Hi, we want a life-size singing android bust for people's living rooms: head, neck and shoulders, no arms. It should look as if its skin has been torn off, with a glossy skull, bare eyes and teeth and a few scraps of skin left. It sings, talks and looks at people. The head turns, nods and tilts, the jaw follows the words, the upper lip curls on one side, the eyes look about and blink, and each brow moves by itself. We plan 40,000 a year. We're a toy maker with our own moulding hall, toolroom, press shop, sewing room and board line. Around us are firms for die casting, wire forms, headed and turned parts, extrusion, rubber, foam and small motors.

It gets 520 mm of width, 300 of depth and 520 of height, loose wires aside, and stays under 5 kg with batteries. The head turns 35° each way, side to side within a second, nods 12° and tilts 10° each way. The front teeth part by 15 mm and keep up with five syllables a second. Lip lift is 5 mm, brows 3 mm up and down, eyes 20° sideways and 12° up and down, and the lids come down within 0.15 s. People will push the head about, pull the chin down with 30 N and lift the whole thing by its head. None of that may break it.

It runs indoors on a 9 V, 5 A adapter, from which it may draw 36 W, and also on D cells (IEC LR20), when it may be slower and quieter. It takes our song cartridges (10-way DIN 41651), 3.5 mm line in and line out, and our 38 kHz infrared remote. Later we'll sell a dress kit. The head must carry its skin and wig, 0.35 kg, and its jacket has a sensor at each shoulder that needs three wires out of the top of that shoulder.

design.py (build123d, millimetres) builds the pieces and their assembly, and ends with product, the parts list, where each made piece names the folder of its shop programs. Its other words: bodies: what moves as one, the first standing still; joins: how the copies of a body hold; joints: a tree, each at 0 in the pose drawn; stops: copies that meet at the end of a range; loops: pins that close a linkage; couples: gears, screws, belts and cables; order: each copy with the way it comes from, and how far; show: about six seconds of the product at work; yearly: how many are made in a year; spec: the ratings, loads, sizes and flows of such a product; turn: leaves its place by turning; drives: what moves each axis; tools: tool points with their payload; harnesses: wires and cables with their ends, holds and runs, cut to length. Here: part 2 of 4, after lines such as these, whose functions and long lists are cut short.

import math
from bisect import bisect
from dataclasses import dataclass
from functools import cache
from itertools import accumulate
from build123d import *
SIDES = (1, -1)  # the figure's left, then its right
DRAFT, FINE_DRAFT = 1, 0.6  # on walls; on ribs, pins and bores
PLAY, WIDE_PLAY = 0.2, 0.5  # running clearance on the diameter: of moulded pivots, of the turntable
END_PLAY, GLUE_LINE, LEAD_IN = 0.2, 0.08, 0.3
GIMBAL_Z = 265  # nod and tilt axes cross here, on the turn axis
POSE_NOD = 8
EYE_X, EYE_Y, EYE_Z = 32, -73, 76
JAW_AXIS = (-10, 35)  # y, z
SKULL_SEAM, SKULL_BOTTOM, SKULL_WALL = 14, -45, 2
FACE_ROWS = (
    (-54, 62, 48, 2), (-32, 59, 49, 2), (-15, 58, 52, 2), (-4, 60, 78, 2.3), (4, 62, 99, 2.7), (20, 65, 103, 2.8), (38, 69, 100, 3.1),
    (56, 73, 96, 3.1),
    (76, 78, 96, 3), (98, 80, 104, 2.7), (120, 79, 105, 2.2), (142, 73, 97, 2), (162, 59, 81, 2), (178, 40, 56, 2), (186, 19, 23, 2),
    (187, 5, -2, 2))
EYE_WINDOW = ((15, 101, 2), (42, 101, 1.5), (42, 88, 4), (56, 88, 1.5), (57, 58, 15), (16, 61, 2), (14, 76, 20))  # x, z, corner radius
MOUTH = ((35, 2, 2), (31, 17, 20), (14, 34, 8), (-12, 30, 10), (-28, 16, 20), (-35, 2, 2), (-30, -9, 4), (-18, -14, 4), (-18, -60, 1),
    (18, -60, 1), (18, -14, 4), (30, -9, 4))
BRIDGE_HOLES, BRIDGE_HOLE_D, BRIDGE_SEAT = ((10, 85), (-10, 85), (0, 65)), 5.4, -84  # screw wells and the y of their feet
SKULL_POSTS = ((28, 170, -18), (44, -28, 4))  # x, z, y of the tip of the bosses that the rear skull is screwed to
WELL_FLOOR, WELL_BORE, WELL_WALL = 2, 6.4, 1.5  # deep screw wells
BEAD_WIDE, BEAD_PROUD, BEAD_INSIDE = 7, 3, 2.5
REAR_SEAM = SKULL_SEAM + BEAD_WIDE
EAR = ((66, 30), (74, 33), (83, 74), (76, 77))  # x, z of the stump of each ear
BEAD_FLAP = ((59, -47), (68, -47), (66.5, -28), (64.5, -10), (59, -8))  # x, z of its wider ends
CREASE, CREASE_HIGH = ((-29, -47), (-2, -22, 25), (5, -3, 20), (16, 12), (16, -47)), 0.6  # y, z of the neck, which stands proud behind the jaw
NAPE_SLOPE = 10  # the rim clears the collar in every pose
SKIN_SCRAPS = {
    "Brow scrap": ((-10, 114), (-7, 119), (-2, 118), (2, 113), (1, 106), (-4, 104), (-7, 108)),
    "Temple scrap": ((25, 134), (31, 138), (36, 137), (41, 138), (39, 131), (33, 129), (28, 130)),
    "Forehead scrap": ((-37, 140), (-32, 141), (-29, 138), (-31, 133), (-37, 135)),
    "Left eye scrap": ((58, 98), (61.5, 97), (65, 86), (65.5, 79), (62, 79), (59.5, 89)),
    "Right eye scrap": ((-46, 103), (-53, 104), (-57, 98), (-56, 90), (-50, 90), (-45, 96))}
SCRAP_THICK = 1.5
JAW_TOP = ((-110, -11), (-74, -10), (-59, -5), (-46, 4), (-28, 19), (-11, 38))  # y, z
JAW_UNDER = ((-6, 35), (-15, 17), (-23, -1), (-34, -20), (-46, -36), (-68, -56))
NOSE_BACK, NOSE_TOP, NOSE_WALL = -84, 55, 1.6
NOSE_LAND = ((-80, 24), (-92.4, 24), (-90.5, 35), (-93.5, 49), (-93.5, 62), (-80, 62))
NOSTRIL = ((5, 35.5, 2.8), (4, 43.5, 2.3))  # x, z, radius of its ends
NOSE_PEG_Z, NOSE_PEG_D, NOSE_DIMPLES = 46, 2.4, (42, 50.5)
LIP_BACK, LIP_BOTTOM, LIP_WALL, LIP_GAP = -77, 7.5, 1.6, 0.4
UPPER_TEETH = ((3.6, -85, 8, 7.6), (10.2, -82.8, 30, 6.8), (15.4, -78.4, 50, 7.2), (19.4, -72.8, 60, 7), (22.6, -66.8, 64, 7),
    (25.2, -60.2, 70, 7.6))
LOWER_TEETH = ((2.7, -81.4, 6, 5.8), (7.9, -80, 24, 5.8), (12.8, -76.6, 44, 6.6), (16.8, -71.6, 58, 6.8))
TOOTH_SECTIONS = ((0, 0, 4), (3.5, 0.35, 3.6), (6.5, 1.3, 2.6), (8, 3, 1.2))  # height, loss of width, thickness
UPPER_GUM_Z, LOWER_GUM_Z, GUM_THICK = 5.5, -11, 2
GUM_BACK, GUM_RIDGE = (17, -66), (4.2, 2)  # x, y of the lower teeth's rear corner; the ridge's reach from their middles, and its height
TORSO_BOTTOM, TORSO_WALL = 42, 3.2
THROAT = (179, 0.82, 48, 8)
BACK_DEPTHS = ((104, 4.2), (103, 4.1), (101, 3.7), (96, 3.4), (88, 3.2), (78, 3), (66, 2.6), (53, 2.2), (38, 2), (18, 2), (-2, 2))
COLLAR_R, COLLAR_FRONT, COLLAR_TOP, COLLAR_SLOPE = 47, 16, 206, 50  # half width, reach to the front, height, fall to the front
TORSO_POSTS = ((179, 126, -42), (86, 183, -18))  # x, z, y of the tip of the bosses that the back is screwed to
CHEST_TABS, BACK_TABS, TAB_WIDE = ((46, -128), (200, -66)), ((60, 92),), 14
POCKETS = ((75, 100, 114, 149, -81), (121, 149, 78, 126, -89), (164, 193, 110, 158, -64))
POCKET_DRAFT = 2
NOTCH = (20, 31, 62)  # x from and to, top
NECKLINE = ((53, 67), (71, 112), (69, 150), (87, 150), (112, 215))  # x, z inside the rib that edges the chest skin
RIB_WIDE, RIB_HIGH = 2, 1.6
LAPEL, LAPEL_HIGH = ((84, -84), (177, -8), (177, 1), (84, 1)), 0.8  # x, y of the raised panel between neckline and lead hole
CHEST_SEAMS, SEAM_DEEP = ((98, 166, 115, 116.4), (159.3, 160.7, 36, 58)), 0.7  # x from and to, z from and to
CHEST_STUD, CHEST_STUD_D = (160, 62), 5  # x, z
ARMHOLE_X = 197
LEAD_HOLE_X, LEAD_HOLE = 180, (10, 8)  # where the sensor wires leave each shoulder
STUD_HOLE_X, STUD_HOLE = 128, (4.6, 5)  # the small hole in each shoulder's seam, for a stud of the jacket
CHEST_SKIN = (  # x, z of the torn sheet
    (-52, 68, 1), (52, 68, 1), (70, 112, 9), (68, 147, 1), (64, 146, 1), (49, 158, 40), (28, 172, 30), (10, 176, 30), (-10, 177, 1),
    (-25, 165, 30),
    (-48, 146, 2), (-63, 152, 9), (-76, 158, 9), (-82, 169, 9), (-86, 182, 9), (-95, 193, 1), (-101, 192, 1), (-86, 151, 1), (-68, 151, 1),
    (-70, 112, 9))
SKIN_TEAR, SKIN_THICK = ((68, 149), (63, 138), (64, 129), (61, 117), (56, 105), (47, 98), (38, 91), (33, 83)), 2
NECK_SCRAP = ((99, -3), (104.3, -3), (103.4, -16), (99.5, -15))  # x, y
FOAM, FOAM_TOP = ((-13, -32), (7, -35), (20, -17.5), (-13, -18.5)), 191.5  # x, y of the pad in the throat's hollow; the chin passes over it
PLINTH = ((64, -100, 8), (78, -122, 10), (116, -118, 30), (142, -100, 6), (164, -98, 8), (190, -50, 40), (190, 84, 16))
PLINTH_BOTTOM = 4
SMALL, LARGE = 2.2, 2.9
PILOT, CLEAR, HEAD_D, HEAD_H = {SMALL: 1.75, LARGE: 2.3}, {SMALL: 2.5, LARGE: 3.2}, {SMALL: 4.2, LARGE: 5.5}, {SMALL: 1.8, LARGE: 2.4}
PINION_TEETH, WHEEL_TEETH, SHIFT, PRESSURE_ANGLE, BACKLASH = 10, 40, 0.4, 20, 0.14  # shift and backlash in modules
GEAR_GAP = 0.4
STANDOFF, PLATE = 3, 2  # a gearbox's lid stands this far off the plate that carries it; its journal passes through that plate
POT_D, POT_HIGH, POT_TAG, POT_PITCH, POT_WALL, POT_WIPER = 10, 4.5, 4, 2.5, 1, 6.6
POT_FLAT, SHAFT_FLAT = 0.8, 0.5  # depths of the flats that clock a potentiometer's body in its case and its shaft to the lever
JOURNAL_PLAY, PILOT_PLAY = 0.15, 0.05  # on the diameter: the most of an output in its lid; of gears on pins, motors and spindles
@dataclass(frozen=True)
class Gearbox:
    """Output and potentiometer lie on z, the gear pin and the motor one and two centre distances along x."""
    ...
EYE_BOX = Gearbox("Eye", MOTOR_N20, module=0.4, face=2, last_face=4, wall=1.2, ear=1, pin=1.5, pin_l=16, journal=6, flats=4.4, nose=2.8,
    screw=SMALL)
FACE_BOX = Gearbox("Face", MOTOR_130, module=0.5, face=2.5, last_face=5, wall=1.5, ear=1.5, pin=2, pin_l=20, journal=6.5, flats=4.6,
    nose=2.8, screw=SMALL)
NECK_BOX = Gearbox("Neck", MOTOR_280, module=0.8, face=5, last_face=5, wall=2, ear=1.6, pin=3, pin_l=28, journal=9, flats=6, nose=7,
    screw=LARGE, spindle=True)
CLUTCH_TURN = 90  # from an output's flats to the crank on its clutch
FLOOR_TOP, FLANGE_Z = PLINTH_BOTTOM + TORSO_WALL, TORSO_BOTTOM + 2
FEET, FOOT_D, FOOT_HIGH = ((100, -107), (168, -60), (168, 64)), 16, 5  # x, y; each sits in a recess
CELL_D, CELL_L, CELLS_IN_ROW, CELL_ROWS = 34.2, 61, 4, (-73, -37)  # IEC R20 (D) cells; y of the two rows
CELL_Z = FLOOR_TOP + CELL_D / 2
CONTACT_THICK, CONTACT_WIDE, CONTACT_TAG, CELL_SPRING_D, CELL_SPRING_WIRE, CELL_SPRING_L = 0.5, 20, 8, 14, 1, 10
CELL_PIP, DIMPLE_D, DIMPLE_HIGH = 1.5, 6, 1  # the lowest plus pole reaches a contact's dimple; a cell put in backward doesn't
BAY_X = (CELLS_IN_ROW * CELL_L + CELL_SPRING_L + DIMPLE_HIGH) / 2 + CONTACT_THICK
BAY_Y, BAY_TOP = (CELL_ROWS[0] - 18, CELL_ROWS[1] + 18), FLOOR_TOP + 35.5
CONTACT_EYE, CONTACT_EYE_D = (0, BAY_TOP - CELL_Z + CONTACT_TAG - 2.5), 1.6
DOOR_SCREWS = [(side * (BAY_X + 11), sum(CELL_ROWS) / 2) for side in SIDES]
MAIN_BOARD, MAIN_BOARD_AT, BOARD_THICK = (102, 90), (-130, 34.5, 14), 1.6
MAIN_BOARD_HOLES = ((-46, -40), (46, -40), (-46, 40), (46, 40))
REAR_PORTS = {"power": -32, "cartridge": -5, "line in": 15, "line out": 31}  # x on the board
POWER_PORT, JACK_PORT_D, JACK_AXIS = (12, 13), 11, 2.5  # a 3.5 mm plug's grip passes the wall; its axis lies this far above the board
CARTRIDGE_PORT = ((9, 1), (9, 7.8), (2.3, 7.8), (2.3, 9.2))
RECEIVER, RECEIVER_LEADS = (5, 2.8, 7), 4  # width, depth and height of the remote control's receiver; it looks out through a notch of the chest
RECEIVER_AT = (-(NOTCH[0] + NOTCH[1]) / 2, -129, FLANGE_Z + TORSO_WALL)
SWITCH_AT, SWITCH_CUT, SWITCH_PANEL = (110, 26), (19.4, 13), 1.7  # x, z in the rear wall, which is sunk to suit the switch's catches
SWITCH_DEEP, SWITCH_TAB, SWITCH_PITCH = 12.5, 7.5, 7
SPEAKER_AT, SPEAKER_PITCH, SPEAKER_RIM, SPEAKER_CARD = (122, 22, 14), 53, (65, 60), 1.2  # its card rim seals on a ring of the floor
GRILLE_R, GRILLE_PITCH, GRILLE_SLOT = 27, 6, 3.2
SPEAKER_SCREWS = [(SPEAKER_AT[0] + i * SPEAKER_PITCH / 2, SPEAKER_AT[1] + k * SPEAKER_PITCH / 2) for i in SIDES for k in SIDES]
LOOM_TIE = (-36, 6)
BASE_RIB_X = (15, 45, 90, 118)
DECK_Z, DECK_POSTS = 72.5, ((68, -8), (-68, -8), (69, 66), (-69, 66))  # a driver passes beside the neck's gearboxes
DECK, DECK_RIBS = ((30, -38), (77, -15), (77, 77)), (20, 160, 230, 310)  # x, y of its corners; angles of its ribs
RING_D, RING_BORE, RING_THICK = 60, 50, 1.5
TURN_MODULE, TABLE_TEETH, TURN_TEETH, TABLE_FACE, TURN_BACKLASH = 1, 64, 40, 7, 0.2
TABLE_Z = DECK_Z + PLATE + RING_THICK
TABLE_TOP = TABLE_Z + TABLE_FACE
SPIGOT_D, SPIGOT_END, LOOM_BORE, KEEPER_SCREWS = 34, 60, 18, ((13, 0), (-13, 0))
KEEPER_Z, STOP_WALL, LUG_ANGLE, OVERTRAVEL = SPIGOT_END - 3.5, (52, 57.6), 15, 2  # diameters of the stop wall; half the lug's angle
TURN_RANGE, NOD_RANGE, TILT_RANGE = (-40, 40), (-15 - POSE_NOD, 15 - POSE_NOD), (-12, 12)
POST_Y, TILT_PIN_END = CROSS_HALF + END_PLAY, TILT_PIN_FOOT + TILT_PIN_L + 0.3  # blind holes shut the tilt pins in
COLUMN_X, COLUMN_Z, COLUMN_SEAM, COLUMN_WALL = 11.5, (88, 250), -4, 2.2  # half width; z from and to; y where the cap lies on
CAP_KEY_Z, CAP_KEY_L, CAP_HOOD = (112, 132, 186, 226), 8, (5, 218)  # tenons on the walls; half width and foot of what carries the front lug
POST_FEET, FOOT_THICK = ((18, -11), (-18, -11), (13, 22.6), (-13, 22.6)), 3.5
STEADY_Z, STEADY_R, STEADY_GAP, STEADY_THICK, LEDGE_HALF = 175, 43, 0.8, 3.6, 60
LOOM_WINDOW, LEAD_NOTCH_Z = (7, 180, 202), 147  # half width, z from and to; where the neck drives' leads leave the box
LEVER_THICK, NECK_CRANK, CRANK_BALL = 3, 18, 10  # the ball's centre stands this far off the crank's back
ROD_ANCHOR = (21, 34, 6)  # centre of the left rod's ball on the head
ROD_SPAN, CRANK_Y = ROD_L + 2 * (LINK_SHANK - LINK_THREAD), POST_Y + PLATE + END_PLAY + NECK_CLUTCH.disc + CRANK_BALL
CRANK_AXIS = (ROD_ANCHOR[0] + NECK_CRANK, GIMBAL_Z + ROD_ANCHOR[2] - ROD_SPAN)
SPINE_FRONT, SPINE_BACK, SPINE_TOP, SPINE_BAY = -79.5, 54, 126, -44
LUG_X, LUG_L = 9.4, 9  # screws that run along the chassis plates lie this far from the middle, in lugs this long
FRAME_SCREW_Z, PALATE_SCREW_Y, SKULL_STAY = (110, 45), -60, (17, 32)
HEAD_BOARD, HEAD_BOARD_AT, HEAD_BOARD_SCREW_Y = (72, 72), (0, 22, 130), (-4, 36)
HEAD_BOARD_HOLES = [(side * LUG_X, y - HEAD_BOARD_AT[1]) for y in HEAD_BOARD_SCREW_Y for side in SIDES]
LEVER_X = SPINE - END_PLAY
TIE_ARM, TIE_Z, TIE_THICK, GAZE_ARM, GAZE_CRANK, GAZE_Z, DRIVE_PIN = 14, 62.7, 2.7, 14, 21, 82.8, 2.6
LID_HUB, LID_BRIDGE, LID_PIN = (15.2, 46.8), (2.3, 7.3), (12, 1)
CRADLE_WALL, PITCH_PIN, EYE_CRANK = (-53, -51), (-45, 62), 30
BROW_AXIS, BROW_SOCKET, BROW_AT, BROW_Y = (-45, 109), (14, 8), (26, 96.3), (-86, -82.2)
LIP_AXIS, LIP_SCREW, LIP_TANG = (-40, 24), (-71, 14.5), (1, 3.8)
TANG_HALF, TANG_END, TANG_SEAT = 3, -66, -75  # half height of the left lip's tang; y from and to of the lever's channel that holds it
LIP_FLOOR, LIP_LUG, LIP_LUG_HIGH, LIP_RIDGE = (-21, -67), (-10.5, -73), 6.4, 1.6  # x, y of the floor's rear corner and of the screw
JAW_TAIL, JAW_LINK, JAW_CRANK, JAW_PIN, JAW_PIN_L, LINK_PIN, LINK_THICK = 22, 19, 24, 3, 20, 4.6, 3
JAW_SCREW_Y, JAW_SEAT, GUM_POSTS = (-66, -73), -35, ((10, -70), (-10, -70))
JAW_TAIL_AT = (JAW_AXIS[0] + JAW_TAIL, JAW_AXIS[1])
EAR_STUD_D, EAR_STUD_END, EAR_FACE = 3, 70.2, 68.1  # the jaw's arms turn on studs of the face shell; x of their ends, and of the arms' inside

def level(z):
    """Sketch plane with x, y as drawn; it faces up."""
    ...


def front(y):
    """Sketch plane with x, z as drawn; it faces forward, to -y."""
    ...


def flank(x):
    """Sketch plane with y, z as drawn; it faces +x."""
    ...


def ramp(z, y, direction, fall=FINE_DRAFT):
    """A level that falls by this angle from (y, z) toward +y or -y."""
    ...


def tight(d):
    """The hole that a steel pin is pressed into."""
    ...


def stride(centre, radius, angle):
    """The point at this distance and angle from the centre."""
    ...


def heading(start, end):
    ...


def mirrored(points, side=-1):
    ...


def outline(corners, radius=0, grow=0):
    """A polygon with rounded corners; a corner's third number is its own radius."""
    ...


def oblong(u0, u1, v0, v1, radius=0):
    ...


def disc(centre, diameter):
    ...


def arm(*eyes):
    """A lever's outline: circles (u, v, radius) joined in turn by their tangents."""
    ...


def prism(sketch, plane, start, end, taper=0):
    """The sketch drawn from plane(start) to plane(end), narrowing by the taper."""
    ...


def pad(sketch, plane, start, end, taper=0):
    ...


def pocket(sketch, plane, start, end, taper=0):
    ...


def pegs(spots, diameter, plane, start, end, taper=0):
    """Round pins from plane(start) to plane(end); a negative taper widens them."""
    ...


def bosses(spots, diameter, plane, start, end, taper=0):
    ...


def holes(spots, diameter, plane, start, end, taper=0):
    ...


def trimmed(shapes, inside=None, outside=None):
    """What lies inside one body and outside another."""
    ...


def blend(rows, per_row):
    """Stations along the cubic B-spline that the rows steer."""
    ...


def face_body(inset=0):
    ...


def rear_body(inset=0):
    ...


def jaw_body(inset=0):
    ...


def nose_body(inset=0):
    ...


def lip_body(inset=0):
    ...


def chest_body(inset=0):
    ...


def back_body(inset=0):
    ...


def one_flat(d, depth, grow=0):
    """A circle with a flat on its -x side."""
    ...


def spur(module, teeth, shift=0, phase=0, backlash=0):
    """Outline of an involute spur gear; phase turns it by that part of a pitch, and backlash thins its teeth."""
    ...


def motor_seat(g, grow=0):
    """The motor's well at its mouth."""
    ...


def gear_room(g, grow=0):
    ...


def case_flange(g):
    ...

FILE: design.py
@cache
def make_gear_case(g):
    """A tub for the gears, with wells for motor and potentiometer."""
    motor_x, under = 2 * g.centres, g.rim - g.ear
    with BuildPart() as case:
        pad(case_flange(g), level, g.rim, under)
        pad(gear_room(g, g.wall), level, under, -g.wall, DRAFT)
        pad(motor_seat(g, g.wall), level, 0, g.well - g.wall, FINE_DRAFT)
        bosses([(0, 0)], POT_D + 2 * g.wall, level, 0, -POT_HIGH - g.wall, DRAFT)
        pad(arm((g.centres, 0, g.pin / 2 + 1.2), (motor_x, 0, g.pin / 2 + 1.2)), level, 0, g.lid_top - g.pin_l - 1, DRAFT)
        for x, y in g.lid_screws:
            bosses([(x, y)], 2 * g.screw + 0.2, level, under, g.rim - 2.7 * g.screw, DRAFT)
            pad(arm((x, y, 1.3), (0, 0, 1.3) if x < 0 else (motor_x, y, 1.3)), level, under, g.rim - 2.7 * g.screw, DRAFT)
        pocket(gear_room(g), level, g.rim, 0, DRAFT)
        pocket(motor_seat(g), level, 0, g.well, FINE_DRAFT)
        if g.spindle:
            bosses([(0, 0)], g.pin + 3, level, 0, GEAR_GAP + g.storey - 0.1, FINE_DRAFT)  # bearing; the middle gear runs on its end
            holes([(0, 0)], g.pin + PILOT_PLAY, level, -g.wall, g.rim)
        mouth, inward = (g.pot_top - POT_HIGH, 1) if g.spindle else (0, -1)
        pocket(one_flat(POT_D, POT_FLAT, 0.07), level, mouth, mouth + inward * POT_HIGH, FINE_DRAFT)
        pocket(one_flat(POT_D, POT_FLAT, 0.4), level, mouth, mouth + inward * 0.5, 45)
        bosses([(g.centres, 0)], g.pin + 2, level, 0, GEAR_GAP - 0.1)  # keeps the first wheel off the floor
        holes([(g.centres, 0)], tight(g.pin), level, GEAR_GAP, g.lid_top - g.pin_l)
        pocket(oblong(-1.2, 1.2, -POT_PITCH - 1.2, POT_PITCH + 1.2, 1), level, -POT_HIGH, -POT_HIGH - g.wall)  # for the solder tags
        pocket(arm((motor_x, -g.tag_y, 1.6), (motor_x, 0, g.motor.boss / 2 + 0.1), (motor_x, g.tag_y, 1.6)), level, g.well, g.well - g.wall)
        holes(g.lid_screws, PILOT[g.screw], level, g.rim, g.rim - 2.7 * g.screw, FINE_DRAFT)
        holes(g.mounts, CLEAR[g.screw], level, g.rim, under)
    return case.part


@cache
def make_gear_lid(g):
    """Bears the output and shuts the gear pin in; its finger holds collar and motor down, and its lip locates it in the case."""
    finger = 2 * g.centres + g.module * (PINION_TEETH / 2 + 1 + SHIFT) + 0.6
    with BuildPart() as lid:
        pad(case_flange(g), level, g.rim, g.lid_top)
        bosses([(0, 0)], g.journal + 3.4, level, g.lid_top, g.shoulder - END_PLAY, DRAFT)
        with BuildSketch(level(g.rim)):
            add(gear_room(g, -0.08))
            add(gear_room(g, -1.1), mode=Mode.SUBTRACT)
            split(bisect_by=Plane.YZ.offset(0.6 * g.centres))
        extrude(amount=-1.2)
        pad(oblong(finger, finger + g.wall + 0.1, -g.motor.d / 4, g.motor.d / 4), level, g.rim, 0, FINE_DRAFT)
        holes([(0, 0)], g.journal + g.journal_play, level, g.rim, g.shoulder, FINE_DRAFT)  # it narrows as the journal does
        bosses([(g.centres, 0)], g.pin + 2.4, level, g.lid_top, g.lid_top + 1.2)
        holes([(g.centres, 0)], g.pin + 0.02, level, g.rim, g.lid_top + END_PLAY)
        holes(g.lid_screws + g.mounts, CLEAR[g.screw], level, g.rim, g.lid_top)
    return lid.part


# ---- Where the ten gearboxes sit
HEAD = Pos(0, 0, GIMBAL_Z) * Rot(POSE_NOD, 0, 0)
TORSO = Location()
X, Y, Z = Vector(1, 0, 0), Vector(0, 1, 0), Vector(0, 0, 1)


def spot(frame, *point):
    return (frame * Pos(*point)).position


def way(frame, direction):
    return spot(frame, *direction) - frame.position


def facing(point, direction):
    return Plane(tuple(point), z_dir=direction).location


@dataclass(frozen=True, eq=False)
class Drive:
    """A gearbox on a body. at: the shoulder of its output; out: the way that points; along: from there to the motor;
    lever: the way its lever is put on. turn: the angle of the output's flats and of the wiper from the middle of the track.
    Each output is set near that middle before its lever goes on, which two flats take either way round; a clutch lies across them."""

    name: str
    box: Gearbox
    on: str
    frame: Location
    at: tuple
    out: Vector
    along: Vector
    lever: Vector

    seat = property(lambda d: Plane(Vector(d.at) - d.out * d.box.shoulder, d.along, d.out).location)
    place = property(lambda d: d.frame * d.seat)
    hub = property(lambda d: d.frame * Plane(d.at, d.lever, d.out).location)
    lever_angle = property(lambda d: math.degrees(math.atan2(d.along.cross(d.lever).dot(d.out), d.along.dot(d.lever))))
    turn = property(lambda d: math.remainder(d.lever_angle - CLUTCH_TURN * (d in CLUTCHED), 180))
    mounts = property(lambda d: [spot(d.seat, *hole) for hole in d.box.mounts])


def on_spine(name, box, side, axis, angle, lever=None):
    along, flats = (Vector(0, *stride((0, 0), 1, a)) for a in (angle, angle if lever is None else lever))
    return Drive(name, box, "head", HEAD, (side * LEVER_X, *axis), X * -side, along, flats)


def rod_top(side):
    return spot(HEAD, side * ROD_ANCHOR[0], *ROD_ANCHOR[1:])


def rod_bottom(side):
    x, y, z = rod_top(1)
    reach, rod = math.dist(CRANK_AXIS, (x, z)), math.sqrt(ROD_SPAN**2 - (y - CRANK_Y) ** 2)
    spread = math.degrees(math.acos((reach**2 + NECK_CRANK**2 - rod**2) / (2 * reach * NECK_CRANK)))
    pin = stride(CRANK_AXIS, NECK_CRANK, heading(CRANK_AXIS, (x, z)) + spread)
    return Vector(side * pin[0], CRANK_Y, pin[1])


LID_PIN_AT = (EYE_Y + LID_PIN[0], EYE_Z + LID_PIN[1])
LID_CRANK_SLANT, PITCH_CRANK_SLANT, BROW_BOX_SLANT = 15, -18, 10
JAW_CRANK_PIN = (JAW_TAIL_AT[0], JAW_TAIL_AT[1] + JAW_LINK)
NAMED_SIDES = {"left": 1, "right": -1}

TURN = Drive("turn", NECK_BOX, "torso", TORSO, (0, TURN_MODULE * (TABLE_TEETH + TURN_TEETH) / 2, DECK_Z + PLATE + END_PLAY), Z, -X, Y)
NECK = {side: Drive(f"{name} neck", NECK_BOX, "neck", TORSO,
    (side * CRANK_AXIS[0], POST_Y + PLATE + END_PLAY, CRANK_AXIS[1]), Y, -Z,
    rod_bottom(side) - Vector(side * CRANK_AXIS[0], CRANK_Y, CRANK_AXIS[1])) for name, side in NAMED_SIDES.items()}
JAW = on_spine("jaw", FACE_BOX, 1, stride(JAW_CRANK_PIN, JAW_CRANK, 0), 90, 180)
LIP = on_spine("lip", FACE_BOX, -1, LIP_AXIS, 0)
BROW = {side: on_spine(f"{name} brow", FACE_BOX, side, BROW_AXIS, BROW_BOX_SLANT) for name, side in NAMED_SIDES.items()}
GAZE = Drive("gaze", EYE_BOX, "cradle", HEAD, (EYE_X, EYE_Y + GAZE_ARM + GAZE_CRANK, GAZE_Z), Z, Y, -Y)
PITCH = on_spine("eye pitch", EYE_BOX, -1, stride(PITCH_PIN, EYE_CRANK, PITCH_CRANK_SLANT), 0, 180 + PITCH_CRANK_SLANT)
LIDS = on_spine("lids", EYE_BOX, -1, stride(LID_PIN_AT, EYE_CRANK, LID_CRANK_SLANT), BROW_BOX_SLANT, 180 + LID_CRANK_SLANT)
NECK_DRIVES = [TURN, *NECK.values()]
CLUTCHED = [*NECK_DRIVES, JAW]
DRIVES = [*CLUTCHED, LIP, *BROW.values(), GAZE, PITCH, LIDS]


# ---- Skull
def screw_wells(posts, body, wall, seam, socket=1.5):
    """Tubes that reach forward from a rear shell; each ends in a floor, and a socket that finds its boss."""
    places = [(side * x, z, tip) for x, z, tip in posts for side in SIDES]
    far = BACK_DEPTHS[0][0]
    tubes = [pegs([(x, z)], WELL_BORE + 2 * WELL_WALL, front, tip - socket, far, -FINE_DRAFT)[0] for x, z, tip in places]
    add(trimmed(tubes, body(wall / 2) + prism(oblong(-250, 250, -80, 220), front, seam, -far)))
    add([pegs([(x, z)], WELL_BORE, front, tip + WELL_FLOOR, far, -FINE_DRAFT)[0] for x, z, tip in places], mode=Mode.SUBTRACT)
    add([pegs([(x, z)], CLEAR[LARGE], front, tip, tip + WELL_FLOOR)[0] for x, z, tip in places], mode=Mode.SUBTRACT)
    if socket:
        add([pegs([(x, z)], 2 * LARGE + 0.3, front, tip, tip - socket, -15)[0] for x, z, tip in places], mode=Mode.SUBTRACT)


def screw_posts(posts, body, wall, length):
    """Bosses that reach back from a front shell, cored 18 deep from their tips."""
    places = [(side * x, z, tip) for x, z, tip in posts for side in SIDES]
    tubes = [pegs([(x, z)], 2 * LARGE, front, tip, tip - length, -FINE_DRAFT)[0] - pegs([(x, z)], PILOT[LARGE], front, tip, tip - 18,
        FINE_DRAFT)[0] for x, z, tip in places]
    add(trimmed(tubes, body(wall / 2)))


def face_windows():
    return [*(prism(outline(mirrored(EYE_WINDOW, side)), front, -100, -40, DRAFT) for side in SIDES),
        prism(outline(MOUTH), front, -100, -20, FINE_DRAFT)]


def make_face_shell():
    """Forehead, cheeks and throat in one moulding."""
    with BuildPart() as face:
        add(face_body())
        add(trimmed(prism(outline(CREASE), flank, -80, 80), face_body(-CREASE_HIGH)))
        add(face_body(SKULL_WALL), mode=Mode.SUBTRACT)
        split(bisect_by=ramp(SKULL_BOTTOM, SKULL_SEAM, 1))
        add(face_windows(), mode=Mode.SUBTRACT)
        screw_posts(SKULL_POSTS, face_body, SKULL_WALL, 40)
        add(trimmed(pegs([JAW_AXIS], EAR_STUD_D, flank, -EAR_STUD_END, EAR_STUD_END), outside=face_body(SKULL_WALL / 2)))
        add(trimmed(pegs(BRIDGE_HOLES, BRIDGE_HOLE_D + 2, front, BRIDGE_SEAT, -100, -DRAFT), face_body(SKULL_WALL / 2)))
        holes(BRIDGE_HOLES, BRIDGE_HOLE_D - 0.2, front, BRIDGE_SEAT - WELL_WALL, -100, -DRAFT)
        add([*pegs(BRIDGE_HOLES, CLEAR[SMALL], front, BRIDGE_SEAT, BRIDGE_SEAT - WELL_WALL),
            *pegs([(0, NOSE_PEG_Z)], NOSE_PEG_D + 0.1, front, -88, -100)], mode=Mode.SUBTRACT)
    return face.part


def make_rear_skull():
    """Screwed to the face at four bosses and to the chassis at two"""
    with BuildPart() as skull:
        add(rear_body())
        add(rear_body(SKULL_WALL), mode=Mode.SUBTRACT)
        split(bisect_by=Plane((0, REAR_SEAM, SKULL_BOTTOM), X, Z.rotate(Axis.X, NAPE_SLOPE)))
        screw_wells(SKULL_POSTS, rear_body, SKULL_WALL, REAR_SEAM)
        screw_wells([(*SKULL_STAY, SPINE_BACK + 4)], rear_body, SKULL_WALL, REAR_SEAM, socket=0)
    return skull.part


def seam_outline(grow):
    """The face shell's rim, seen from the front."""
    rim = [(half - 0.3, z) for z, half, *_ in blend(FACE_ROWS, 1)][:-1]
    ring = [*rim, *mirrored(rim[::-1])]
    edge = [stride(p, grow, heading(ring[max(k - 1, 0)], ring[min(k + 1, len(ring) - 1)]) - 90) for k, p in enumerate(ring)]
    with BuildSketch() as sketch:
        with BuildLine():
            Spline(*edge)
            Line(edge[-1], edge[0])
        make_face()
    return sketch.sketch


def make_seam_bead():
    with BuildPart() as bead:
        with BuildSketch(front(REAR_SEAM)):
            add(seam_outline(BEAD_PROUD))
            add([outline(mirrored(flap, side), 1.5) for flap in (EAR, BEAD_FLAP) for side in SIDES])
            add(seam_outline(-BEAD_INSIDE), mode=Mode.SUBTRACT)
        extrude(amount=BEAD_WIDE)
        split(bisect_by=level(SKULL_BOTTOM))
    return bead.part


def make_skin_scrap(name):
    with BuildPart() as scrap:
        pad(outline(SKIN_SCRAPS[name], 1.5), front, -42, -105)
        add(face_body(-SCRAP_THICK), mode=Mode.INTERSECT)
        add(face_body(-GLUE_LINE), mode=Mode.SUBTRACT)
    return scrap.part


def jaw_band():
    """The jaw seen from the side."""
    with BuildSketch() as band:
        with BuildLine():
            Spline(*JAW_UNDER[::-1])
            Line(JAW_UNDER[0], JAW_TOP[-1])
            Spline(*JAW_TOP[::-1])
            Polyline(JAW_TOP[0], (JAW_TOP[0][0], JAW_UNDER[-1][1]), JAW_UNDER[-1])
        make_face()
    return band.sketch


def make_jaw():
    """A cup at the chin, with arms that run back to the ears, where they hook under the face shell's studs."""
    wells, gum = [(0, y) for y in JAW_SCREW_Y], LOWER_GUM_Z - GUM_THICK
    with BuildPart() as jaw:
        add(jaw_body())
        between_arms = prism(oblong(-EAR_FACE, EAR_FACE, -120, 20), level, JAW_TOP[-1][1] + 1, -60, FINE_DRAFT)
        add(trimmed(jaw_body(SKULL_WALL), between_arms), mode=Mode.SUBTRACT)
        add(prism(jaw_band(), flank, -90, 90), mode=Mode.INTERSECT)
        r, reach = (EAR_STUD_D + PLAY) / 2, EAR_STUD_END + END_PLAY
        hooks = prism(arm((*JAW_AXIS, r), (JAW_AXIS[0], JAW_AXIS[1] + 4, r + 0.3)), flank, -90, 90)
        add(trimmed(hooks, prism(oblong(-reach, reach, -20, 0), level, JAW_AXIS[1] - r - 0.5, 45, -FINE_DRAFT)), mode=Mode.SUBTRACT)
        add(trimmed([*pegs(wells, 7.6, level, JAW_SEAT, -52, -DRAFT), *pegs(GUM_POSTS, 2 * SMALL, level, gum, -52, -FINE_DRAFT)],
            jaw_body(SKULL_WALL / 2)))
        holes(wells, 4.8, level, JAW_SEAT - WELL_FLOOR, -52, -DRAFT)
        holes(wells, CLEAR[SMALL], level, JAW_SEAT, JAW_SEAT - WELL_FLOOR)
        holes(GUM_POSTS, PILOT[SMALL], level, gum, gum - 16, FINE_DRAFT)
    return jaw.part


def make_nose():
    with BuildPart() as nose:
        add(nose_body())
        add(nose_body(NOSE_WALL), mode=Mode.SUBTRACT)
        split(bisect_by=level(NOSE_TOP), keep=Keep.BOTTOM)
        pocket(outline(NOSE_LAND), flank, -15, 15)
        add(face_body(-GLUE_LINE), mode=Mode.SUBTRACT)
        add(trimmed(pegs([(0, NOSE_PEG_Z)], NOSE_PEG_D, front, -93, -105), nose_body(NOSE_WALL / 2)))
        for side in SIDES:
            pocket(arm(*mirrored(NOSTRIL, side)), front, -104, -95, 12)
        holes([(0, z) for z in NOSE_DIMPLES], 1, front, NOSE_BACK, -110)
    return nose.part


def lip_tang(grow=0):
    """The left lip's tang seen from the side; its draft wedges it in the lever's channel."""
    z, root = LIP_SCREW[1], -96
    tip, half = TANG_HALF + grow, TANG_HALF + grow + (TANG_END - root) * math.tan(math.radians(DRAFT))
    return outline(((root, z - half), (TANG_END, z - tip), (TANG_END, z + tip), (root, z + half)))


def make_lip(side):
    """Half of the upper lip. The left half rides on the lip lever; the right is screwed to the gum."""
    with BuildPart() as lip:
        add(lip_body())
        add(lip_body(LIP_WALL), mode=Mode.SUBTRACT)
        if side > 0:
            tang = blade(lip_tang(), flank, (LIP_TANG[0] - 0.21, LIP_TANG[1] + 0.23), -96, -60)
            add(trimmed(tang, lip_body(LIP_WALL / 2) + prism(oblong(-9, 9, 9, 18), front, LIP_BACK - 2, -60)))
            holes([LIP_SCREW], CLEAR[SMALL], flank, 0, LIP_TANG[1] + 1)
        else:
            (x, y), (edge, back), top = LIP_LUG, LIP_FLOOR, LIP_BOTTOM + LIP_LUG_HIGH
            floor = prism(oblong(-30, 1, LIP_BOTTOM - 1, LIP_BOTTOM + LIP_WALL + 0.3), front, -96, back, FINE_DRAFT)
            lug = prism(oblong(x - SMALL - 0.25, x + SMALL + 0.25, LIP_BOTTOM, top, 1), front, -96, back, FINE_DRAFT)
            behind = prism(oblong(edge, 1, LIP_BOTTOM - 2, top + 1), front, LIP_BACK - 2, back + 1, DRAFT)
            add(trimmed([floor, lug], lip_body(LIP_WALL / 2) + behind))
            holes([LIP_LUG], PILOT[SMALL], level, LIP_BOTTOM - 1, top - 1)
        add(prism(oblong(side * LIP_GAP / 2, side * 30, LIP_BOTTOM + END_PLAY * (side > 0), 30), front, -100, -60), mode=Mode.INTERSECT)
    return lip.part


def tooth_row(teeth, z, direction):
    """Teeth that stand on the level z, joined behind by a low wall."""
    for x, y, turn, wide in teeth:
        with BuildPart(mode=Mode.PRIVATE) as tooth:
            for high, narrower, thick in TOOTH_SECTIONS:
                with BuildSketch(level(direction * high)):
                    Ellipse((wide - narrower) / 2, thick / 2)
            loft()
        add([tooth.part.moved(Pos(side * x, y, z) * Rot(0, 0, side * turn)) for side in SIDES])
    outer, inner = ([stride((x, y), reach, turn - 90) for x, y, turn, _ in teeth] for reach in (0.7, -2.3))
    pad(outline([*mirrored(outer[::-1]), *outer, *inner[::-1], *mirrored(inner)]), level, z, z + direction * 6.2, DRAFT)


def gum_outline(teeth, back, grow=0):
    edge = [stride((x, y), 2.4, turn - 90) for x, y, turn, _ in teeth]
    edge += [stride(edge[-1], 4.5, teeth[-1][2]), back]
    return outline([*mirrored(edge[::-1]), *edge], 1, grow)


def make_upper_teeth():
    with BuildPart() as teeth:
        pad(gum_outline(UPPER_TEETH, (25, -55)), level, UPPER_GUM_Z, UPPER_GUM_Z + GUM_THICK)
        tooth_row(UPPER_TEETH, UPPER_GUM_Z, -1)
        pad(oblong(LIP_FLOOR[0], -LIP_GAP, LIP_FLOOR[1], LIP_FLOOR[1] + LIP_RIDGE), level, LIP_BOTTOM, LIP_BOTTOM + LIP_RIDGE)
        holes([LIP_LUG, *both([(LUG_X, PALATE_SCREW_Y)])], CLEAR[SMALL], level, UPPER_GUM_Z, UPPER_GUM_Z + GUM_THICK)
    return teeth.part


def make_lower_teeth():
    with BuildPart() as teeth:
        pad(gum_outline(LOWER_TEETH, GUM_BACK), level, LOWER_GUM_Z, LOWER_GUM_Z - GUM_THICK)
        tooth_row(LOWER_TEETH, LOWER_GUM_Z, 1)
        holes(GUM_POSTS, CLEAR[SMALL], level, LOWER_GUM_Z, LOWER_GUM_Z - GUM_THICK)
    return teeth.part


def make_lower_gum():
    """A shelf that closes the chin round the teeth, with a ridge that is scalloped at each."""
    teeth = [*((-x, y, -turn, wide) for x, y, turn, wide in LOWER_TEETH[::-1]), *LOWER_TEETH]
    (reach, high), under = GUM_RIDGE, LOWER_GUM_Z - GUM_THICK
    with BuildPart() as gum:
        add(trimmed(prism(oblong(-50, 50, -100, GUM_BACK[1] - 1), level, LOWER_GUM_Z, under), jaw_body(SKULL_WALL + GLUE_LINE)))
        pad(arm(*[(x, y, reach) for x, y, *_ in teeth]), level, LOWER_GUM_Z, LOWER_GUM_Z + high, 15)
        for x, y, turn, wide in teeth:
            root = Plane((x, y, LOWER_GUM_Z + 0.6 + wide / 2 - 0.5), z_dir=(*stride((0, 0), 1, turn - 90), 0))
            add(Solid.make_cylinder(wide / 2 - 0.5, 2 * reach, root), mode=Mode.SUBTRACT)
        pocket(gum_outline(LOWER_TEETH, GUM_BACK, GLUE_LINE), level, under, LOWER_GUM_Z + high, -DRAFT)
    return gum.part


# ---- Torso
def neck_outline(reach, inset=0):
    with BuildSketch() as sketch:
        Ellipse(COLLAR_R - inset, reach - inset)
    return sketch.sketch


def steady_room(grow=0):
    """What the neck post's horns and tongue sweep."""
    return pegs([(0, 0)], 2 * (STEADY_R + grow), level, STEADY_Z - STEADY_THICK, STEADY_Z + STEADY_THICK)

def torso_shell(body, reach, tabs, fall=FINE_DRAFT):
    """What chest and back have in common: wall, collar, the ledge round the neck post, and the tabs that reach under the base's flange."""
    direction = math.copysign(1, tabs[0][1])
    add(body())
    collar = prism(neck_outline(reach), level, COLLAR_TOP + 1, 170).split(ramp(COLLAR_TOP, 0, direction, fall), Keep.BOTTOM)
    add(collar.split(front(0), Keep.BOTTOM if direction > 0 else Keep.TOP))
    add(body(TORSO_WALL), mode=Mode.SUBTRACT)
    pocket(neck_outline(reach, TORSO_WALL), level, COLLAR_TOP + 1, 170)
    shelf = prism(oblong(-LEDGE_HALF, LEDGE_HALF, STEADY_Z - 1.4, STEADY_Z + 1.4), front, direction * 74, direction * 2, FINE_DRAFT)
    ledges = [trimmed(shelf, outside=steady_room(STEADY_GAP))]
    for x, y in [*tabs, *mirrored(tabs)]:
        with BuildSketch(mode=Mode.PRIVATE) as tab:
            add(arm((x, y + direction * 2, TAB_WIDE / 2 - 1), (x, y + direction * 45, TAB_WIDE / 2 + 1)))
            add(arm((x, y, CLEAR[LARGE] / 2), (x, y - direction * 9, CLEAR[LARGE] / 2 + 0.3)), mode=Mode.SUBTRACT)
        ledges.append(prism(tab.sketch, level, TORSO_BOTTOM - 3, FLANGE_Z + 1).split(ramp(FLANGE_Z, y + direction * 16, -direction),
            Keep.BOTTOM))
    add(trimmed(ledges, body(TORSO_WALL / 2)))
    split(bisect_by=ramp(TORSO_BOTTOM, 0, direction))


def chest_pockets(grow=0):
    """Six wedges sunk in the chest, with level floors and upright backs."""
    deep = 50
    ease = grow + deep * math.tan(math.radians(POCKET_DRAFT))
    return [prism(oblong(side * (x0 - ease), side * (x1 + ease), z0 - ease, z1 + ease, ease + 1), front, y - deep, y + grow, POCKET_DRAFT)
        for x0, x1, z0, z1, y in POCKETS for side in SIDES]


def neckline(grow=0):
    return outline([*NECKLINE, *mirrored(NECKLINE[::-1])], 0, grow)


def chest_ribs():
    """The rib round the neckline, those along the armholes and the two studs, seen from the front."""
    with BuildSketch() as ribs:
        add([neckline(RIB_WIDE), *(disc(at, CHEST_STUD_D) for at in both([CHEST_STUD]))])
        add([neckline(), oblong(-130, 130, COLLAR_TOP, 230)], mode=Mode.SUBTRACT)
        add([oblong(side * ARMHOLE_X, side * (ARMHOLE_X + RIB_WIDE), POCKETS[-1][2], 190) for side in SIDES])
    return ribs.sketch


def shoulder_holes(grow=0):
    return [prism(oblong(side * x - wide / 2 - grow, side * x + wide / 2 + grow, -deep - grow, 5, 2), level, 160, COLLAR_TOP)
        for x, (wide, deep) in ((LEAD_HOLE_X, LEAD_HOLE), (STUD_HOLE_X, STUD_HOLE)) for side in SIDES]


def make_chest():
    with BuildPart() as chest:
        torso_shell(chest_body, COLLAR_FRONT, CHEST_TABS, COLLAR_SLOPE)
        seams = [prism(oblong(side * x0, side * x1, z0, z1), front, -150, -60) for x0, x1, z0, z1 in CHEST_SEAMS for side in SIDES]
        add(trimmed(seams, outside=chest_body(SEAM_DEEP)), mode=Mode.SUBTRACT)
        lapels = trimmed([prism(outline(mirrored(LAPEL, side)), level, NECKLINE[3][1], COLLAR_TOP) for side in SIDES],
            outside=prism(neckline(RIB_WIDE / 2), front, -120, 1))
        add(trimmed(lapels, chest_body(-LAPEL_HIGH), chest_body(TORSO_WALL / 4)))
        add(trimmed(prism(chest_ribs(), front, -160, 1), chest_body(-RIB_HIGH), chest_body(TORSO_WALL / 2)))
        screw_posts(TORSO_POSTS, chest_body, TORSO_WALL, 30)
        add(trimmed(chest_pockets(TORSO_WALL), chest_body(TORSO_WALL - 0.5)))
        add(chest_pockets(), mode=Mode.SUBTRACT)
        notches = [prism(oblong(side * NOTCH[0], side * NOTCH[1], 30, NOTCH[2], 1), front, -155, -130, DRAFT) for side in SIDES]
        add(notches + shoulder_holes(), mode=Mode.SUBTRACT)
    return chest.part


def make_back():
    """Screwed to the chest through four wells"""
    with BuildPart() as back:
        torso_shell(back_body, COLLAR_R - 1, BACK_TABS)
        screw_wells(TORSO_POSTS, back_body, TORSO_WALL, 0)
    return back.part


def make_chest_skin():
    left, right = ([(x + shift, z - shift) for x, z in SKIN_TEAR] for shift in (0.6, -0.6))
    with BuildPart() as sheet:
        with BuildSketch(front(-4)):
            add(outline(CHEST_SKIN))
            with BuildLine():
                Spline(*left)
                Spline(*right)
                Line(left[0], right[0])
                Line(left[-1], right[-1])
            make_face(mode=Mode.SUBTRACT)
        extrude(amount=150)
        add(chest_body(-SKIN_THICK), mode=Mode.INTERSECT)
        add(chest_body(-GLUE_LINE), mode=Mode.SUBTRACT)
    return sheet.part


def make_neck_scrap(side):
    with BuildPart() as scrap:
        pad(outline(mirrored(NECK_SCRAP, side), 1.5), level, COLLAR_TOP, THROAT[0])
        add(chest_body(-SKIN_THICK), mode=Mode.INTERSECT)
        add(chest_body(-GLUE_LINE), mode=Mode.SUBTRACT)
    return scrap.part


def make_throat_foam():
    with BuildPart() as foam:
        pad(outline(FOAM, 3.5, 1.8), level, FOAM_TOP, THROAT[0], 12)  # leaning sides keep its lower edge blunt
        add(chest_body(-GLUE_LINE), mode=Mode.SUBTRACT)
    return foam.part


def plinth_outline(grow=0):
    return outline([*PLINTH, *mirrored(PLINTH[::-1])], grow=grow)


def bay_outline(grow=0):
    """The battery bay at its mouth."""
    return oblong(-BAY_X - grow, BAY_X + grow, BAY_Y[0] - grow, BAY_Y[1] + grow, 2 + grow)


def door_outline(grow=0):
    with BuildSketch() as sketch:
        add(bay_outline(grow + 0.8))
        add(arm(*[(*screw, 7 + grow) for screw in DOOR_SCREWS]))
    return sketch.sketch


def tab_screws():
    return [(side * x, y) for x, y in CHEST_TABS + BACK_TABS for side in SIDES]


def rear_openings():
    jack = disc((0, JACK_AXIS), JACK_PORT_D)
    shapes = {"power": oblong(-POWER_PORT[0] / 2, POWER_PORT[0] / 2, -0.5, POWER_PORT[1] - 0.5),
        "cartridge": outline([*CARTRIDGE_PORT, *mirrored(CARTRIDGE_PORT[::-1])]), "line in": jack, "line out": jack}
    ports = [shapes[name].moved(Pos(MAIN_BOARD_AT[0] + x, MAIN_BOARD_AT[2] + BOARD_THICK)) for name, x in REAR_PORTS.items()]
    (x, z), (wide, high) = SWITCH_AT, SWITCH_CUT
    return [*ports, oblong(x - wide / 2, x + wide / 2, z - high / 2, z + high / 2)]


def switch_recess(reach=TORSO_WALL):
    return prism(oblong(-12, 12, -9, 9, 2), level, 0, reach, -2 * DRAFT).moved(SWITCH_PLACE)


def floor_slots():
    """The speaker's grille, and a pair of slots for the loom's tie."""
    (x, y, _), reach = SPEAKER_AT, GRILLE_R // GRILLE_PITCH
    chords = [(k * GRILLE_PITCH, math.sqrt(GRILLE_R**2 - (k * GRILLE_PITCH) ** 2)) for k in range(-reach, reach + 1)]
    grille = [arm((x + along, y - half, GRILLE_SLOT / 2), (x + along, y + half, GRILLE_SLOT / 2)) for along, half in chords]
    return grille + [slot.moved(Pos(*LOOM_TIE) * Rot(0, 0, 90)) for slot in tie_slots()]


def tie_slots():
    return [oblong(side * 2, side * 5, -3, 3) for side in SIDES]


def battery_bay():
    """Opens downward; saddles hold two rows of four cells against the door."""
    ribs = [prism(oblong(side * x - 1.1, side * x + 1.1, -130, BAY_Y[0]), level, FLOOR_TOP, BAY_TOP, FINE_DRAFT) for x in BASE_RIB_X
        for side in SIDES]
    ribs += [prism(oblong(-200, 200, y - 1.1, y + 1.1), level, FLOOR_TOP, BAY_TOP, FINE_DRAFT) for y in CELL_ROWS]
    add(trimmed(ribs, prism(plinth_outline(-2), level, FLOOR_TOP, BAY_TOP)))  # they tie the battery bay to the walls
    pad(bay_outline(2), level, FLOOR_TOP, BAY_TOP + 2, DRAFT)
    pad(door_outline(2.5), level, FLOOR_TOP, FLOOR_TOP + 2)
    bosses(DOOR_SCREWS, 2 * LARGE + 0.4, level, FLOOR_TOP, FLOOR_TOP + 9, DRAFT)
    pocket(door_outline(), level, PLINTH_BOTTOM, FLOOR_TOP)
    pocket(bay_outline(), level, FLOOR_TOP, BAY_TOP, DRAFT)
    holes(DOOR_SCREWS, PILOT[LARGE], level, FLOOR_TOP, FLOOR_TOP + 8, FINE_DRAFT)
    rib = prism(oblong(-1, 1, BAY_Y[0] - 0.5, BAY_Y[1] + 0.5), level, BAY_TOP, CELL_Z + 0.5, FINE_DRAFT)
    saddle = trimmed(rib, outside=pegs([(y, CELL_Z) for y in CELL_ROWS], CELL_D + 0.25, flank, -2, 2))
    add([saddle.moved(Pos(side * (k + 0.5) * CELL_L / 2, 0, 0)) for k in range(CELLS_IN_ROW) for side in SIDES])
    for side in SIDES:
        for y in CELL_ROWS:  # two claws hold each contact, and its tag is glued in a slit
            for edge in SIDES:
                pad(oblong(side * (BAY_X - 2.5), side * (BAY_X + 0.8), y + edge * 8, y + edge * 12), level, BAY_TOP, CELL_Z - 6, FINE_DRAFT)
            pocket(oblong(side * (BAY_X - 1.3), side * (BAY_X + 0.4), y - CONTACT_WIDE / 2 - 0.45, y + CONTACT_WIDE / 2 + 0.45), level,
                FLOOR_TOP, BAY_TOP, FINE_DRAFT)
            pocket(oblong(side * (BAY_X - CONTACT_THICK - PLAY), side * BAY_X, y - 2.1, y + 2.1), level, BAY_TOP, BAY_TOP + 2)


def receiver_holder():
    """Three walls round the receiver."""
    half, deep, high = RECEIVER[0] / 2 + GLUE_LINE, RECEIVER[1] + GLUE_LINE, RECEIVER[2] - 1
    return trimmed(prism(oblong(-half - 1.8, half + 1.8, 0, deep + 1.8), level, 0, high, DRAFT),
        outside=prism(oblong(-half, half, -1, deep), level, 0, high, -FINE_DRAFT))


def make_base():
    """The plinth: a tray with a flange that fills the shells' rim. Its inside is"""
    top, rear = FLANGE_Z + TORSO_WALL, PLINTH[-1][1]
    short = [*((MAIN_BOARD_AT[0] + x, MAIN_BOARD_AT[1] + y) for x, y in MAIN_BOARD_HOLES), *SPEAKER_SCREWS]
    with BuildPart() as base:
        slab = prism(oblong(-250, 250, -160, 120), level, FLANGE_Z, top)
        add([trimmed(slab, body(TORSO_WALL + 0.5)) for body in (chest_body, back_body)])
        pad(plinth_outline(), level, FLANGE_Z, PLINTH_BOTTOM, DRAFT)
        pocket(plinth_outline(-TORSO_WALL), level, top, FLOOR_TOP, DRAFT)

        battery_bay()
        bosses(DECK_POSTS, 9, level, DECK_Z, FLOOR_TOP, -2 * DRAFT)
        holes(DECK_POSTS, 5.6, level, DECK_Z - 9.5, PLINTH_BOTTOM, -2 * DRAFT)
        holes(DECK_POSTS, PILOT[LARGE], level, DECK_Z, DECK_Z - 8.2, FINE_DRAFT)
        bosses(short, 2 * LARGE + 0.6, level, FLOOR_TOP, MAIN_BOARD_AT[2], DRAFT)
        holes(short, PILOT[LARGE], level, MAIN_BOARD_AT[2], FLOOR_TOP - 1, FINE_DRAFT)
        bosses([SPEAKER_AT[:2]], SPEAKER_RIM[0] - 0.2, level, FLOOR_TOP, SPEAKER_AT[2] - SPEAKER_CARD, DRAFT)
        holes([SPEAKER_AT[:2]], SPEAKER_RIM[1] + 0.6, level, FLOOR_TOP, SPEAKER_AT[2], -DRAFT)
        holes(both(FEET), FOOT_D + 0.4, level, PLINTH_BOTTOM, FOOT_HIGH)
        bosses(tab_screws(), 2 * LARGE + 0.4, level, top, top + 5, DRAFT)
        holes(tab_screws(), PILOT[LARGE], level, top + 5, FLANGE_Z, FINE_DRAFT)
        add(receiver_holder().moved(Pos(*RECEIVER_AT)))

        add([prism(slot, level, PLINTH_BOTTOM, FLOOR_TOP, DRAFT) for slot in floor_slots()], mode=Mode.SUBTRACT)
        add([prism(opening, front, rear + 1, rear - 4) for opening in rear_openings()], mode=Mode.SUBTRACT)
        add(switch_recess(), mode=Mode.SUBTRACT)
    return base.part


def make_battery_door():
    """Three ribs beside the cells carry their weight to the screws."""
    with BuildPart() as door:
        pad(door_outline(-0.3), level, PLINTH_BOTTOM, FLOOR_TOP)
        for y in (BAY_Y[0] + 1.3, sum(CELL_ROWS) / 2, BAY_Y[1] - 1.3):
            pad(oblong(-BAY_X + 4, BAY_X - 4, y - 0.8, y + 0.8), level, FLOOR_TOP, FLOOR_TOP + 10, DRAFT)
        holes(DOOR_SCREWS, CLEAR[LARGE], level, PLINTH_BOTTOM, FLOOR_TOP)
    return door.part


def contact_outline():
    """From 8 below the cell's axis up to the tip of the solder tag."""
    shoulder = BAY_TOP - CELL_Z
    half = ((CONTACT_WIDE / 2, -8, 2), (CONTACT_WIDE / 2, shoulder, 1), (2, shoulder, 0), (2, shoulder + CONTACT_TAG, 1))
    return [*half, *mirrored(half[::-1])]


@cache
def make_contact():
    """A stiff plate; the coil on the row's other end does the pressing."""
    root = DIMPLE_D + 2 * DIMPLE_HIGH
    with BuildPart() as contact:
        pad(outline(contact_outline()), level, 0, CONTACT_THICK)
        bosses([(0, 0)], root, level, CONTACT_THICK, CONTACT_THICK + DIMPLE_HIGH, 45)
        holes([(0, 0)], root, level, 0, DIMPLE_HIGH, 45)
        holes([CONTACT_EYE], CONTACT_EYE_D, level, 0, CONTACT_THICK)
    return contact.part


def coil(outer, wire, length):
    with BuildPart() as spring:
        bosses([(0, 0)], outer, level, 0, length)
        holes([(0, 0)], outer - 2 * wire, level, 0, length)
    return spring.part


@cache
def make_cell_spring():
    """Its end coil bears on the cell's minus face, which IEC 60086 makes 18 across at least."""
    return coil(CELL_SPRING_D, CELL_SPRING_WIRE, CELL_SPRING_L)


def board(size, screws, d):
    with BuildPart() as laminate:
        with BuildSketch():
            RectangleRounded(*size, 5)
        extrude(amount=BOARD_THICK)
        holes(screws, d, level, 0, BOARD_THICK)
    return laminate.part


def make_main_board():
    return board(MAIN_BOARD, MAIN_BOARD_HOLES, 3.2)


def make_head_board():
    return board(HEAD_BOARD, HEAD_BOARD_HOLES, 2.7)


@cache
def make_cell():
    with BuildPart() as cell:
        bosses([(0, 0)], CELL_D, level, 0, CELL_L - CELL_PIP)
        bosses([(0, 0)], 9, level, 0, CELL_L)
    return cell.part


@cache
def make_foot():
    with BuildPart() as foot:
        bosses([(0, 0)], FOOT_D, level, 0, -FOOT_HIGH, 12)
    return foot.part


def make_switch_housing():
    """21 x 15 rocker switch; its rim bears on z = 0, and a sprung wedge at each end catches behind the wall."""
    with BuildPart() as housing:
        pad(oblong(-10.5, 10.5, -7.5, 7.5, 1), level, 0, 2)
        pad(oblong(-9.45, 9.45, -6.35, 6.35), level, 0, -SWITCH_DEEP)
        for side in SIDES:
            pad(outline(mirrored(((9.4, -0.8), (10.15, -2.9), (9.4, -8.1)), side)), front, -2.9, 2.9)
        pocket(oblong(-8.45, 8.45, -5.65, 5.65), level, 2, -4.6)
        holes([(0, 1)], 1.3, front, -6.1, 6.1)
        with Locations([(x, 0, -SWITCH_DEEP - SWITCH_TAB / 2) for x in (0, SWITCH_PITCH)]):
            Box(0.8, 4.8, SWITCH_TAB)
    return housing.part


def make_switch_rocker():
    """Drawn off."""
    with BuildPart() as rocker:
        pad(outline(((-7.3, -2), (7.8, 0.4), (7.3, 4), (0, 2.3), (-7.8, 2.3))), front, -5.5, 5.5)
        bosses([(0, 1)], 1.2, front, -6.05, 6.05)
    return rocker.part


def make_receiver():
    """Stands on its head with its leads cropped; the lens looks to -y."""
    wide, deep, high = RECEIVER
    with BuildPart() as receiver:
        pad(oblong(-wide / 2, wide / 2, 0, deep), level, 0, high)
        with Locations((0, 0, 2.8)):
            Sphere(2)
        with Locations([(k * 2.54, deep / 2, high + RECEIVER_LEADS / 2 - 0.5) for k in (-1, 0, 1)]):
            Box(0.5, 0.4, RECEIVER_LEADS + 1)
    return receiver.part


def make_speaker():
    """66 mm loudspeaker; its flange's front lies on z = 0, basket and magnet above."""
    with BuildPart() as speaker:
        with BuildSketch():
            RectangleRounded(66, 66, 8)
            with GridLocations(SPEAKER_PITCH, SPEAKER_PITCH, 2, 2):
                Circle(1.8, mode=Mode.SUBTRACT)
        extrude(amount=0.8)
        bosses([(0, 0)], 60, level, 0.8, 19, 14)
        bosses([(0, 0)], 45, level, 19, 33)
        bosses([(0, 0)], SPEAKER_RIM[0], level, 0, -SPEAKER_CARD)
        holes([(0, 0)], SPEAKER_RIM[1], level, 0, -SPEAKER_CARD)
        holes([(0, 0)], 56, level, 0, 15, 50)  # the cone
        pad(oblong(-31, -24, -5, 5), level, 17.5, 19)  # terminal board
    return speaker.part


# ---- Neck
def fan(half_angle):
    """A wedge that opens forward from the turn axis."""
    return outline(((0, 0), *(stride((0, 0), RING_D, 270 + k * half_angle) for k in (-1, 0, 1))))


def make_deck():
    """Carries the turntable in a sleeve, and the turn gearbox underneath."""
    top, corners, mounts = DECK_Z + PLATE, [*DECK, *mirrored(DECK[::-1])], [(p.X, p.Y) for p in TURN.mounts]
    with BuildPart() as deck:
        pad(outline(corners, 6, 2), level, top, DECK_Z - 8, DRAFT)
        pocket(outline(corners, 6), level, DECK_Z - 8, DECK_Z, DRAFT)
        ribs = [prism(arm((0, 0, 0.8), (*stride((0, 0), 90, angle), 0.8)), level, DECK_Z, DECK_Z - 7, FINE_DRAFT) for angle in DECK_RIBS]
        add(trimmed(ribs, prism(outline(corners, 6, 1), level, top, DECK_Z - 8)))
        with BuildSketch(mode=Mode.PRIVATE) as stop:  # a wall under the thrust ring; its two ends stop the keeper's lug
            add(disc((0, 0), STOP_WALL[1]))
            add([disc((0, 0), STOP_WALL[0]), fan(TURN_RANGE[1] + OVERTRAVEL + LUG_ANGLE)], mode=Mode.SUBTRACT)
        pad(stop.sketch, level, DECK_Z, KEEPER_Z, FINE_DRAFT)
        bosses([(0, 0)], SPIGOT_D + 5, level, DECK_Z, SPIGOT_END + END_PLAY, FINE_DRAFT)
        bosses([(0, 0)], RING_BORE - WIDE_PLAY, level, top, top + 1)
        holes([(0, 0)], RING_BORE - 3.5, level, top + 1, top)
        holes([(0, 0)], SPIGOT_D + WIDE_PLAY, level, SPIGOT_END, top, -FINE_DRAFT)
        holes([(0, 0)], SPIGOT_D + 2, level, top, top - 1, 45)
        bosses(mounts, 2 * LARGE + 0.6, level, DECK_Z, DECK_Z - STANDOFF)
        bosses(mounts, 2 * LARGE + 0.6, level, top, top + 1)
        holes(mounts, PILOT[LARGE], level, DECK_Z - STANDOFF, top + 1)
        holes([TURN.at[:2]], NECK_BOX.journal + 3.5, level, DECK_Z, top)
        holes(DECK_POSTS, CLEAR[LARGE], level, DECK_Z, top)
    return deck.part


def make_thrust_ring():
    with BuildPart() as ring:
        bosses([(0, 0)], RING_D, level, 0, RING_THICK)
        holes([(0, 0)], RING_BORE, level, 0, RING_THICK)
    return ring.part


def make_turntable():
    """A gear on a hollow spigot, through which the looms pass."""
    web = TABLE_TOP - 2.5
    with BuildPart() as table:
        pad(spur(TURN_MODULE, TABLE_TEETH, backlash=TURN_BACKLASH / 2), level, TABLE_Z, TABLE_TOP)
        holes([(0, 0)], RING_D - 4, level, TABLE_Z, web, DRAFT)
        bosses([(0, 0)], SPIGOT_D, level, SPIGOT_END, web, -FINE_DRAFT)
        holes([(0, 0)], SPIGOT_D - 4.5, level, SPIGOT_END, web, FINE_DRAFT)
        bosses(KEEPER_SCREWS, 2 * LARGE + 0.8, level, web, SPIGOT_END, FINE_DRAFT)
        bosses(POST_FEET, 2 * LARGE + 0.6, level, web, TABLE_Z + 0.5, DRAFT)
        holes(KEEPER_SCREWS, PILOT[LARGE], level, SPIGOT_END, web, FINE_DRAFT)
        holes(POST_FEET, PILOT[LARGE], level, TABLE_Z + 0.5, TABLE_TOP, FINE_DRAFT)
        holes([(0, 0)], LOOM_BORE, level, web, TABLE_TOP)
    return table.part


def make_keeper():
    """Holds the turntable down; its lug runs between the deck's stops."""
    with BuildPart() as keeper:
        with BuildSketch(level(KEEPER_Z)):
            Circle(STOP_WALL[1] / 2 + 0.5)
            add(fan(LUG_ANGLE), mode=Mode.INTERSECT)
            Circle(SPIGOT_D / 2 + 3)
        extrude(amount=SPIGOT_END - KEEPER_Z)
        holes([(0, 0)], LOOM_BORE, level, SPIGOT_END, KEEPER_Z)
        holes(KEEPER_SCREWS, CLEAR[LARGE], level, SPIGOT_END, KEEPER_Z)
    return keeper.part


def cap_keys(grow=0):
    """The tenons on the post's walls, or the notches for them in the cap's edges."""
    ease = (POST_Y - COLUMN_SEAM) * math.tan(math.radians(FINE_DRAFT))
    inner, outer, half = COLUMN_X - COLUMN_WALL + ease - grow, COLUMN_X + (1 if grow else -ease), CAP_KEY_L / 2 + grow
    return [oblong(side * inner, side * outer, z - half, z + half) for z in CAP_KEY_Z for side in SIDES]


def loom_window(grow=0):
    half, low, high = LOOM_WINDOW
    return oblong(-half - grow, half + grow, low - grow, high + grow, half - 1 + grow)


def window_rim():
    """The fully rounded edge of the loom's window."""
    with BuildPart() as rim:
        pad(loom_window(1.5), front, POST_Y, POST_Y + PLATE)
        pocket(loom_window(), front, POST_Y, POST_Y + PLATE)
        fillet([edge for face in rim.faces().filter_by(Axis.Y) for edge in face.inner_wires()[0].edges()], 0.45 * PLATE)
    return rim.part
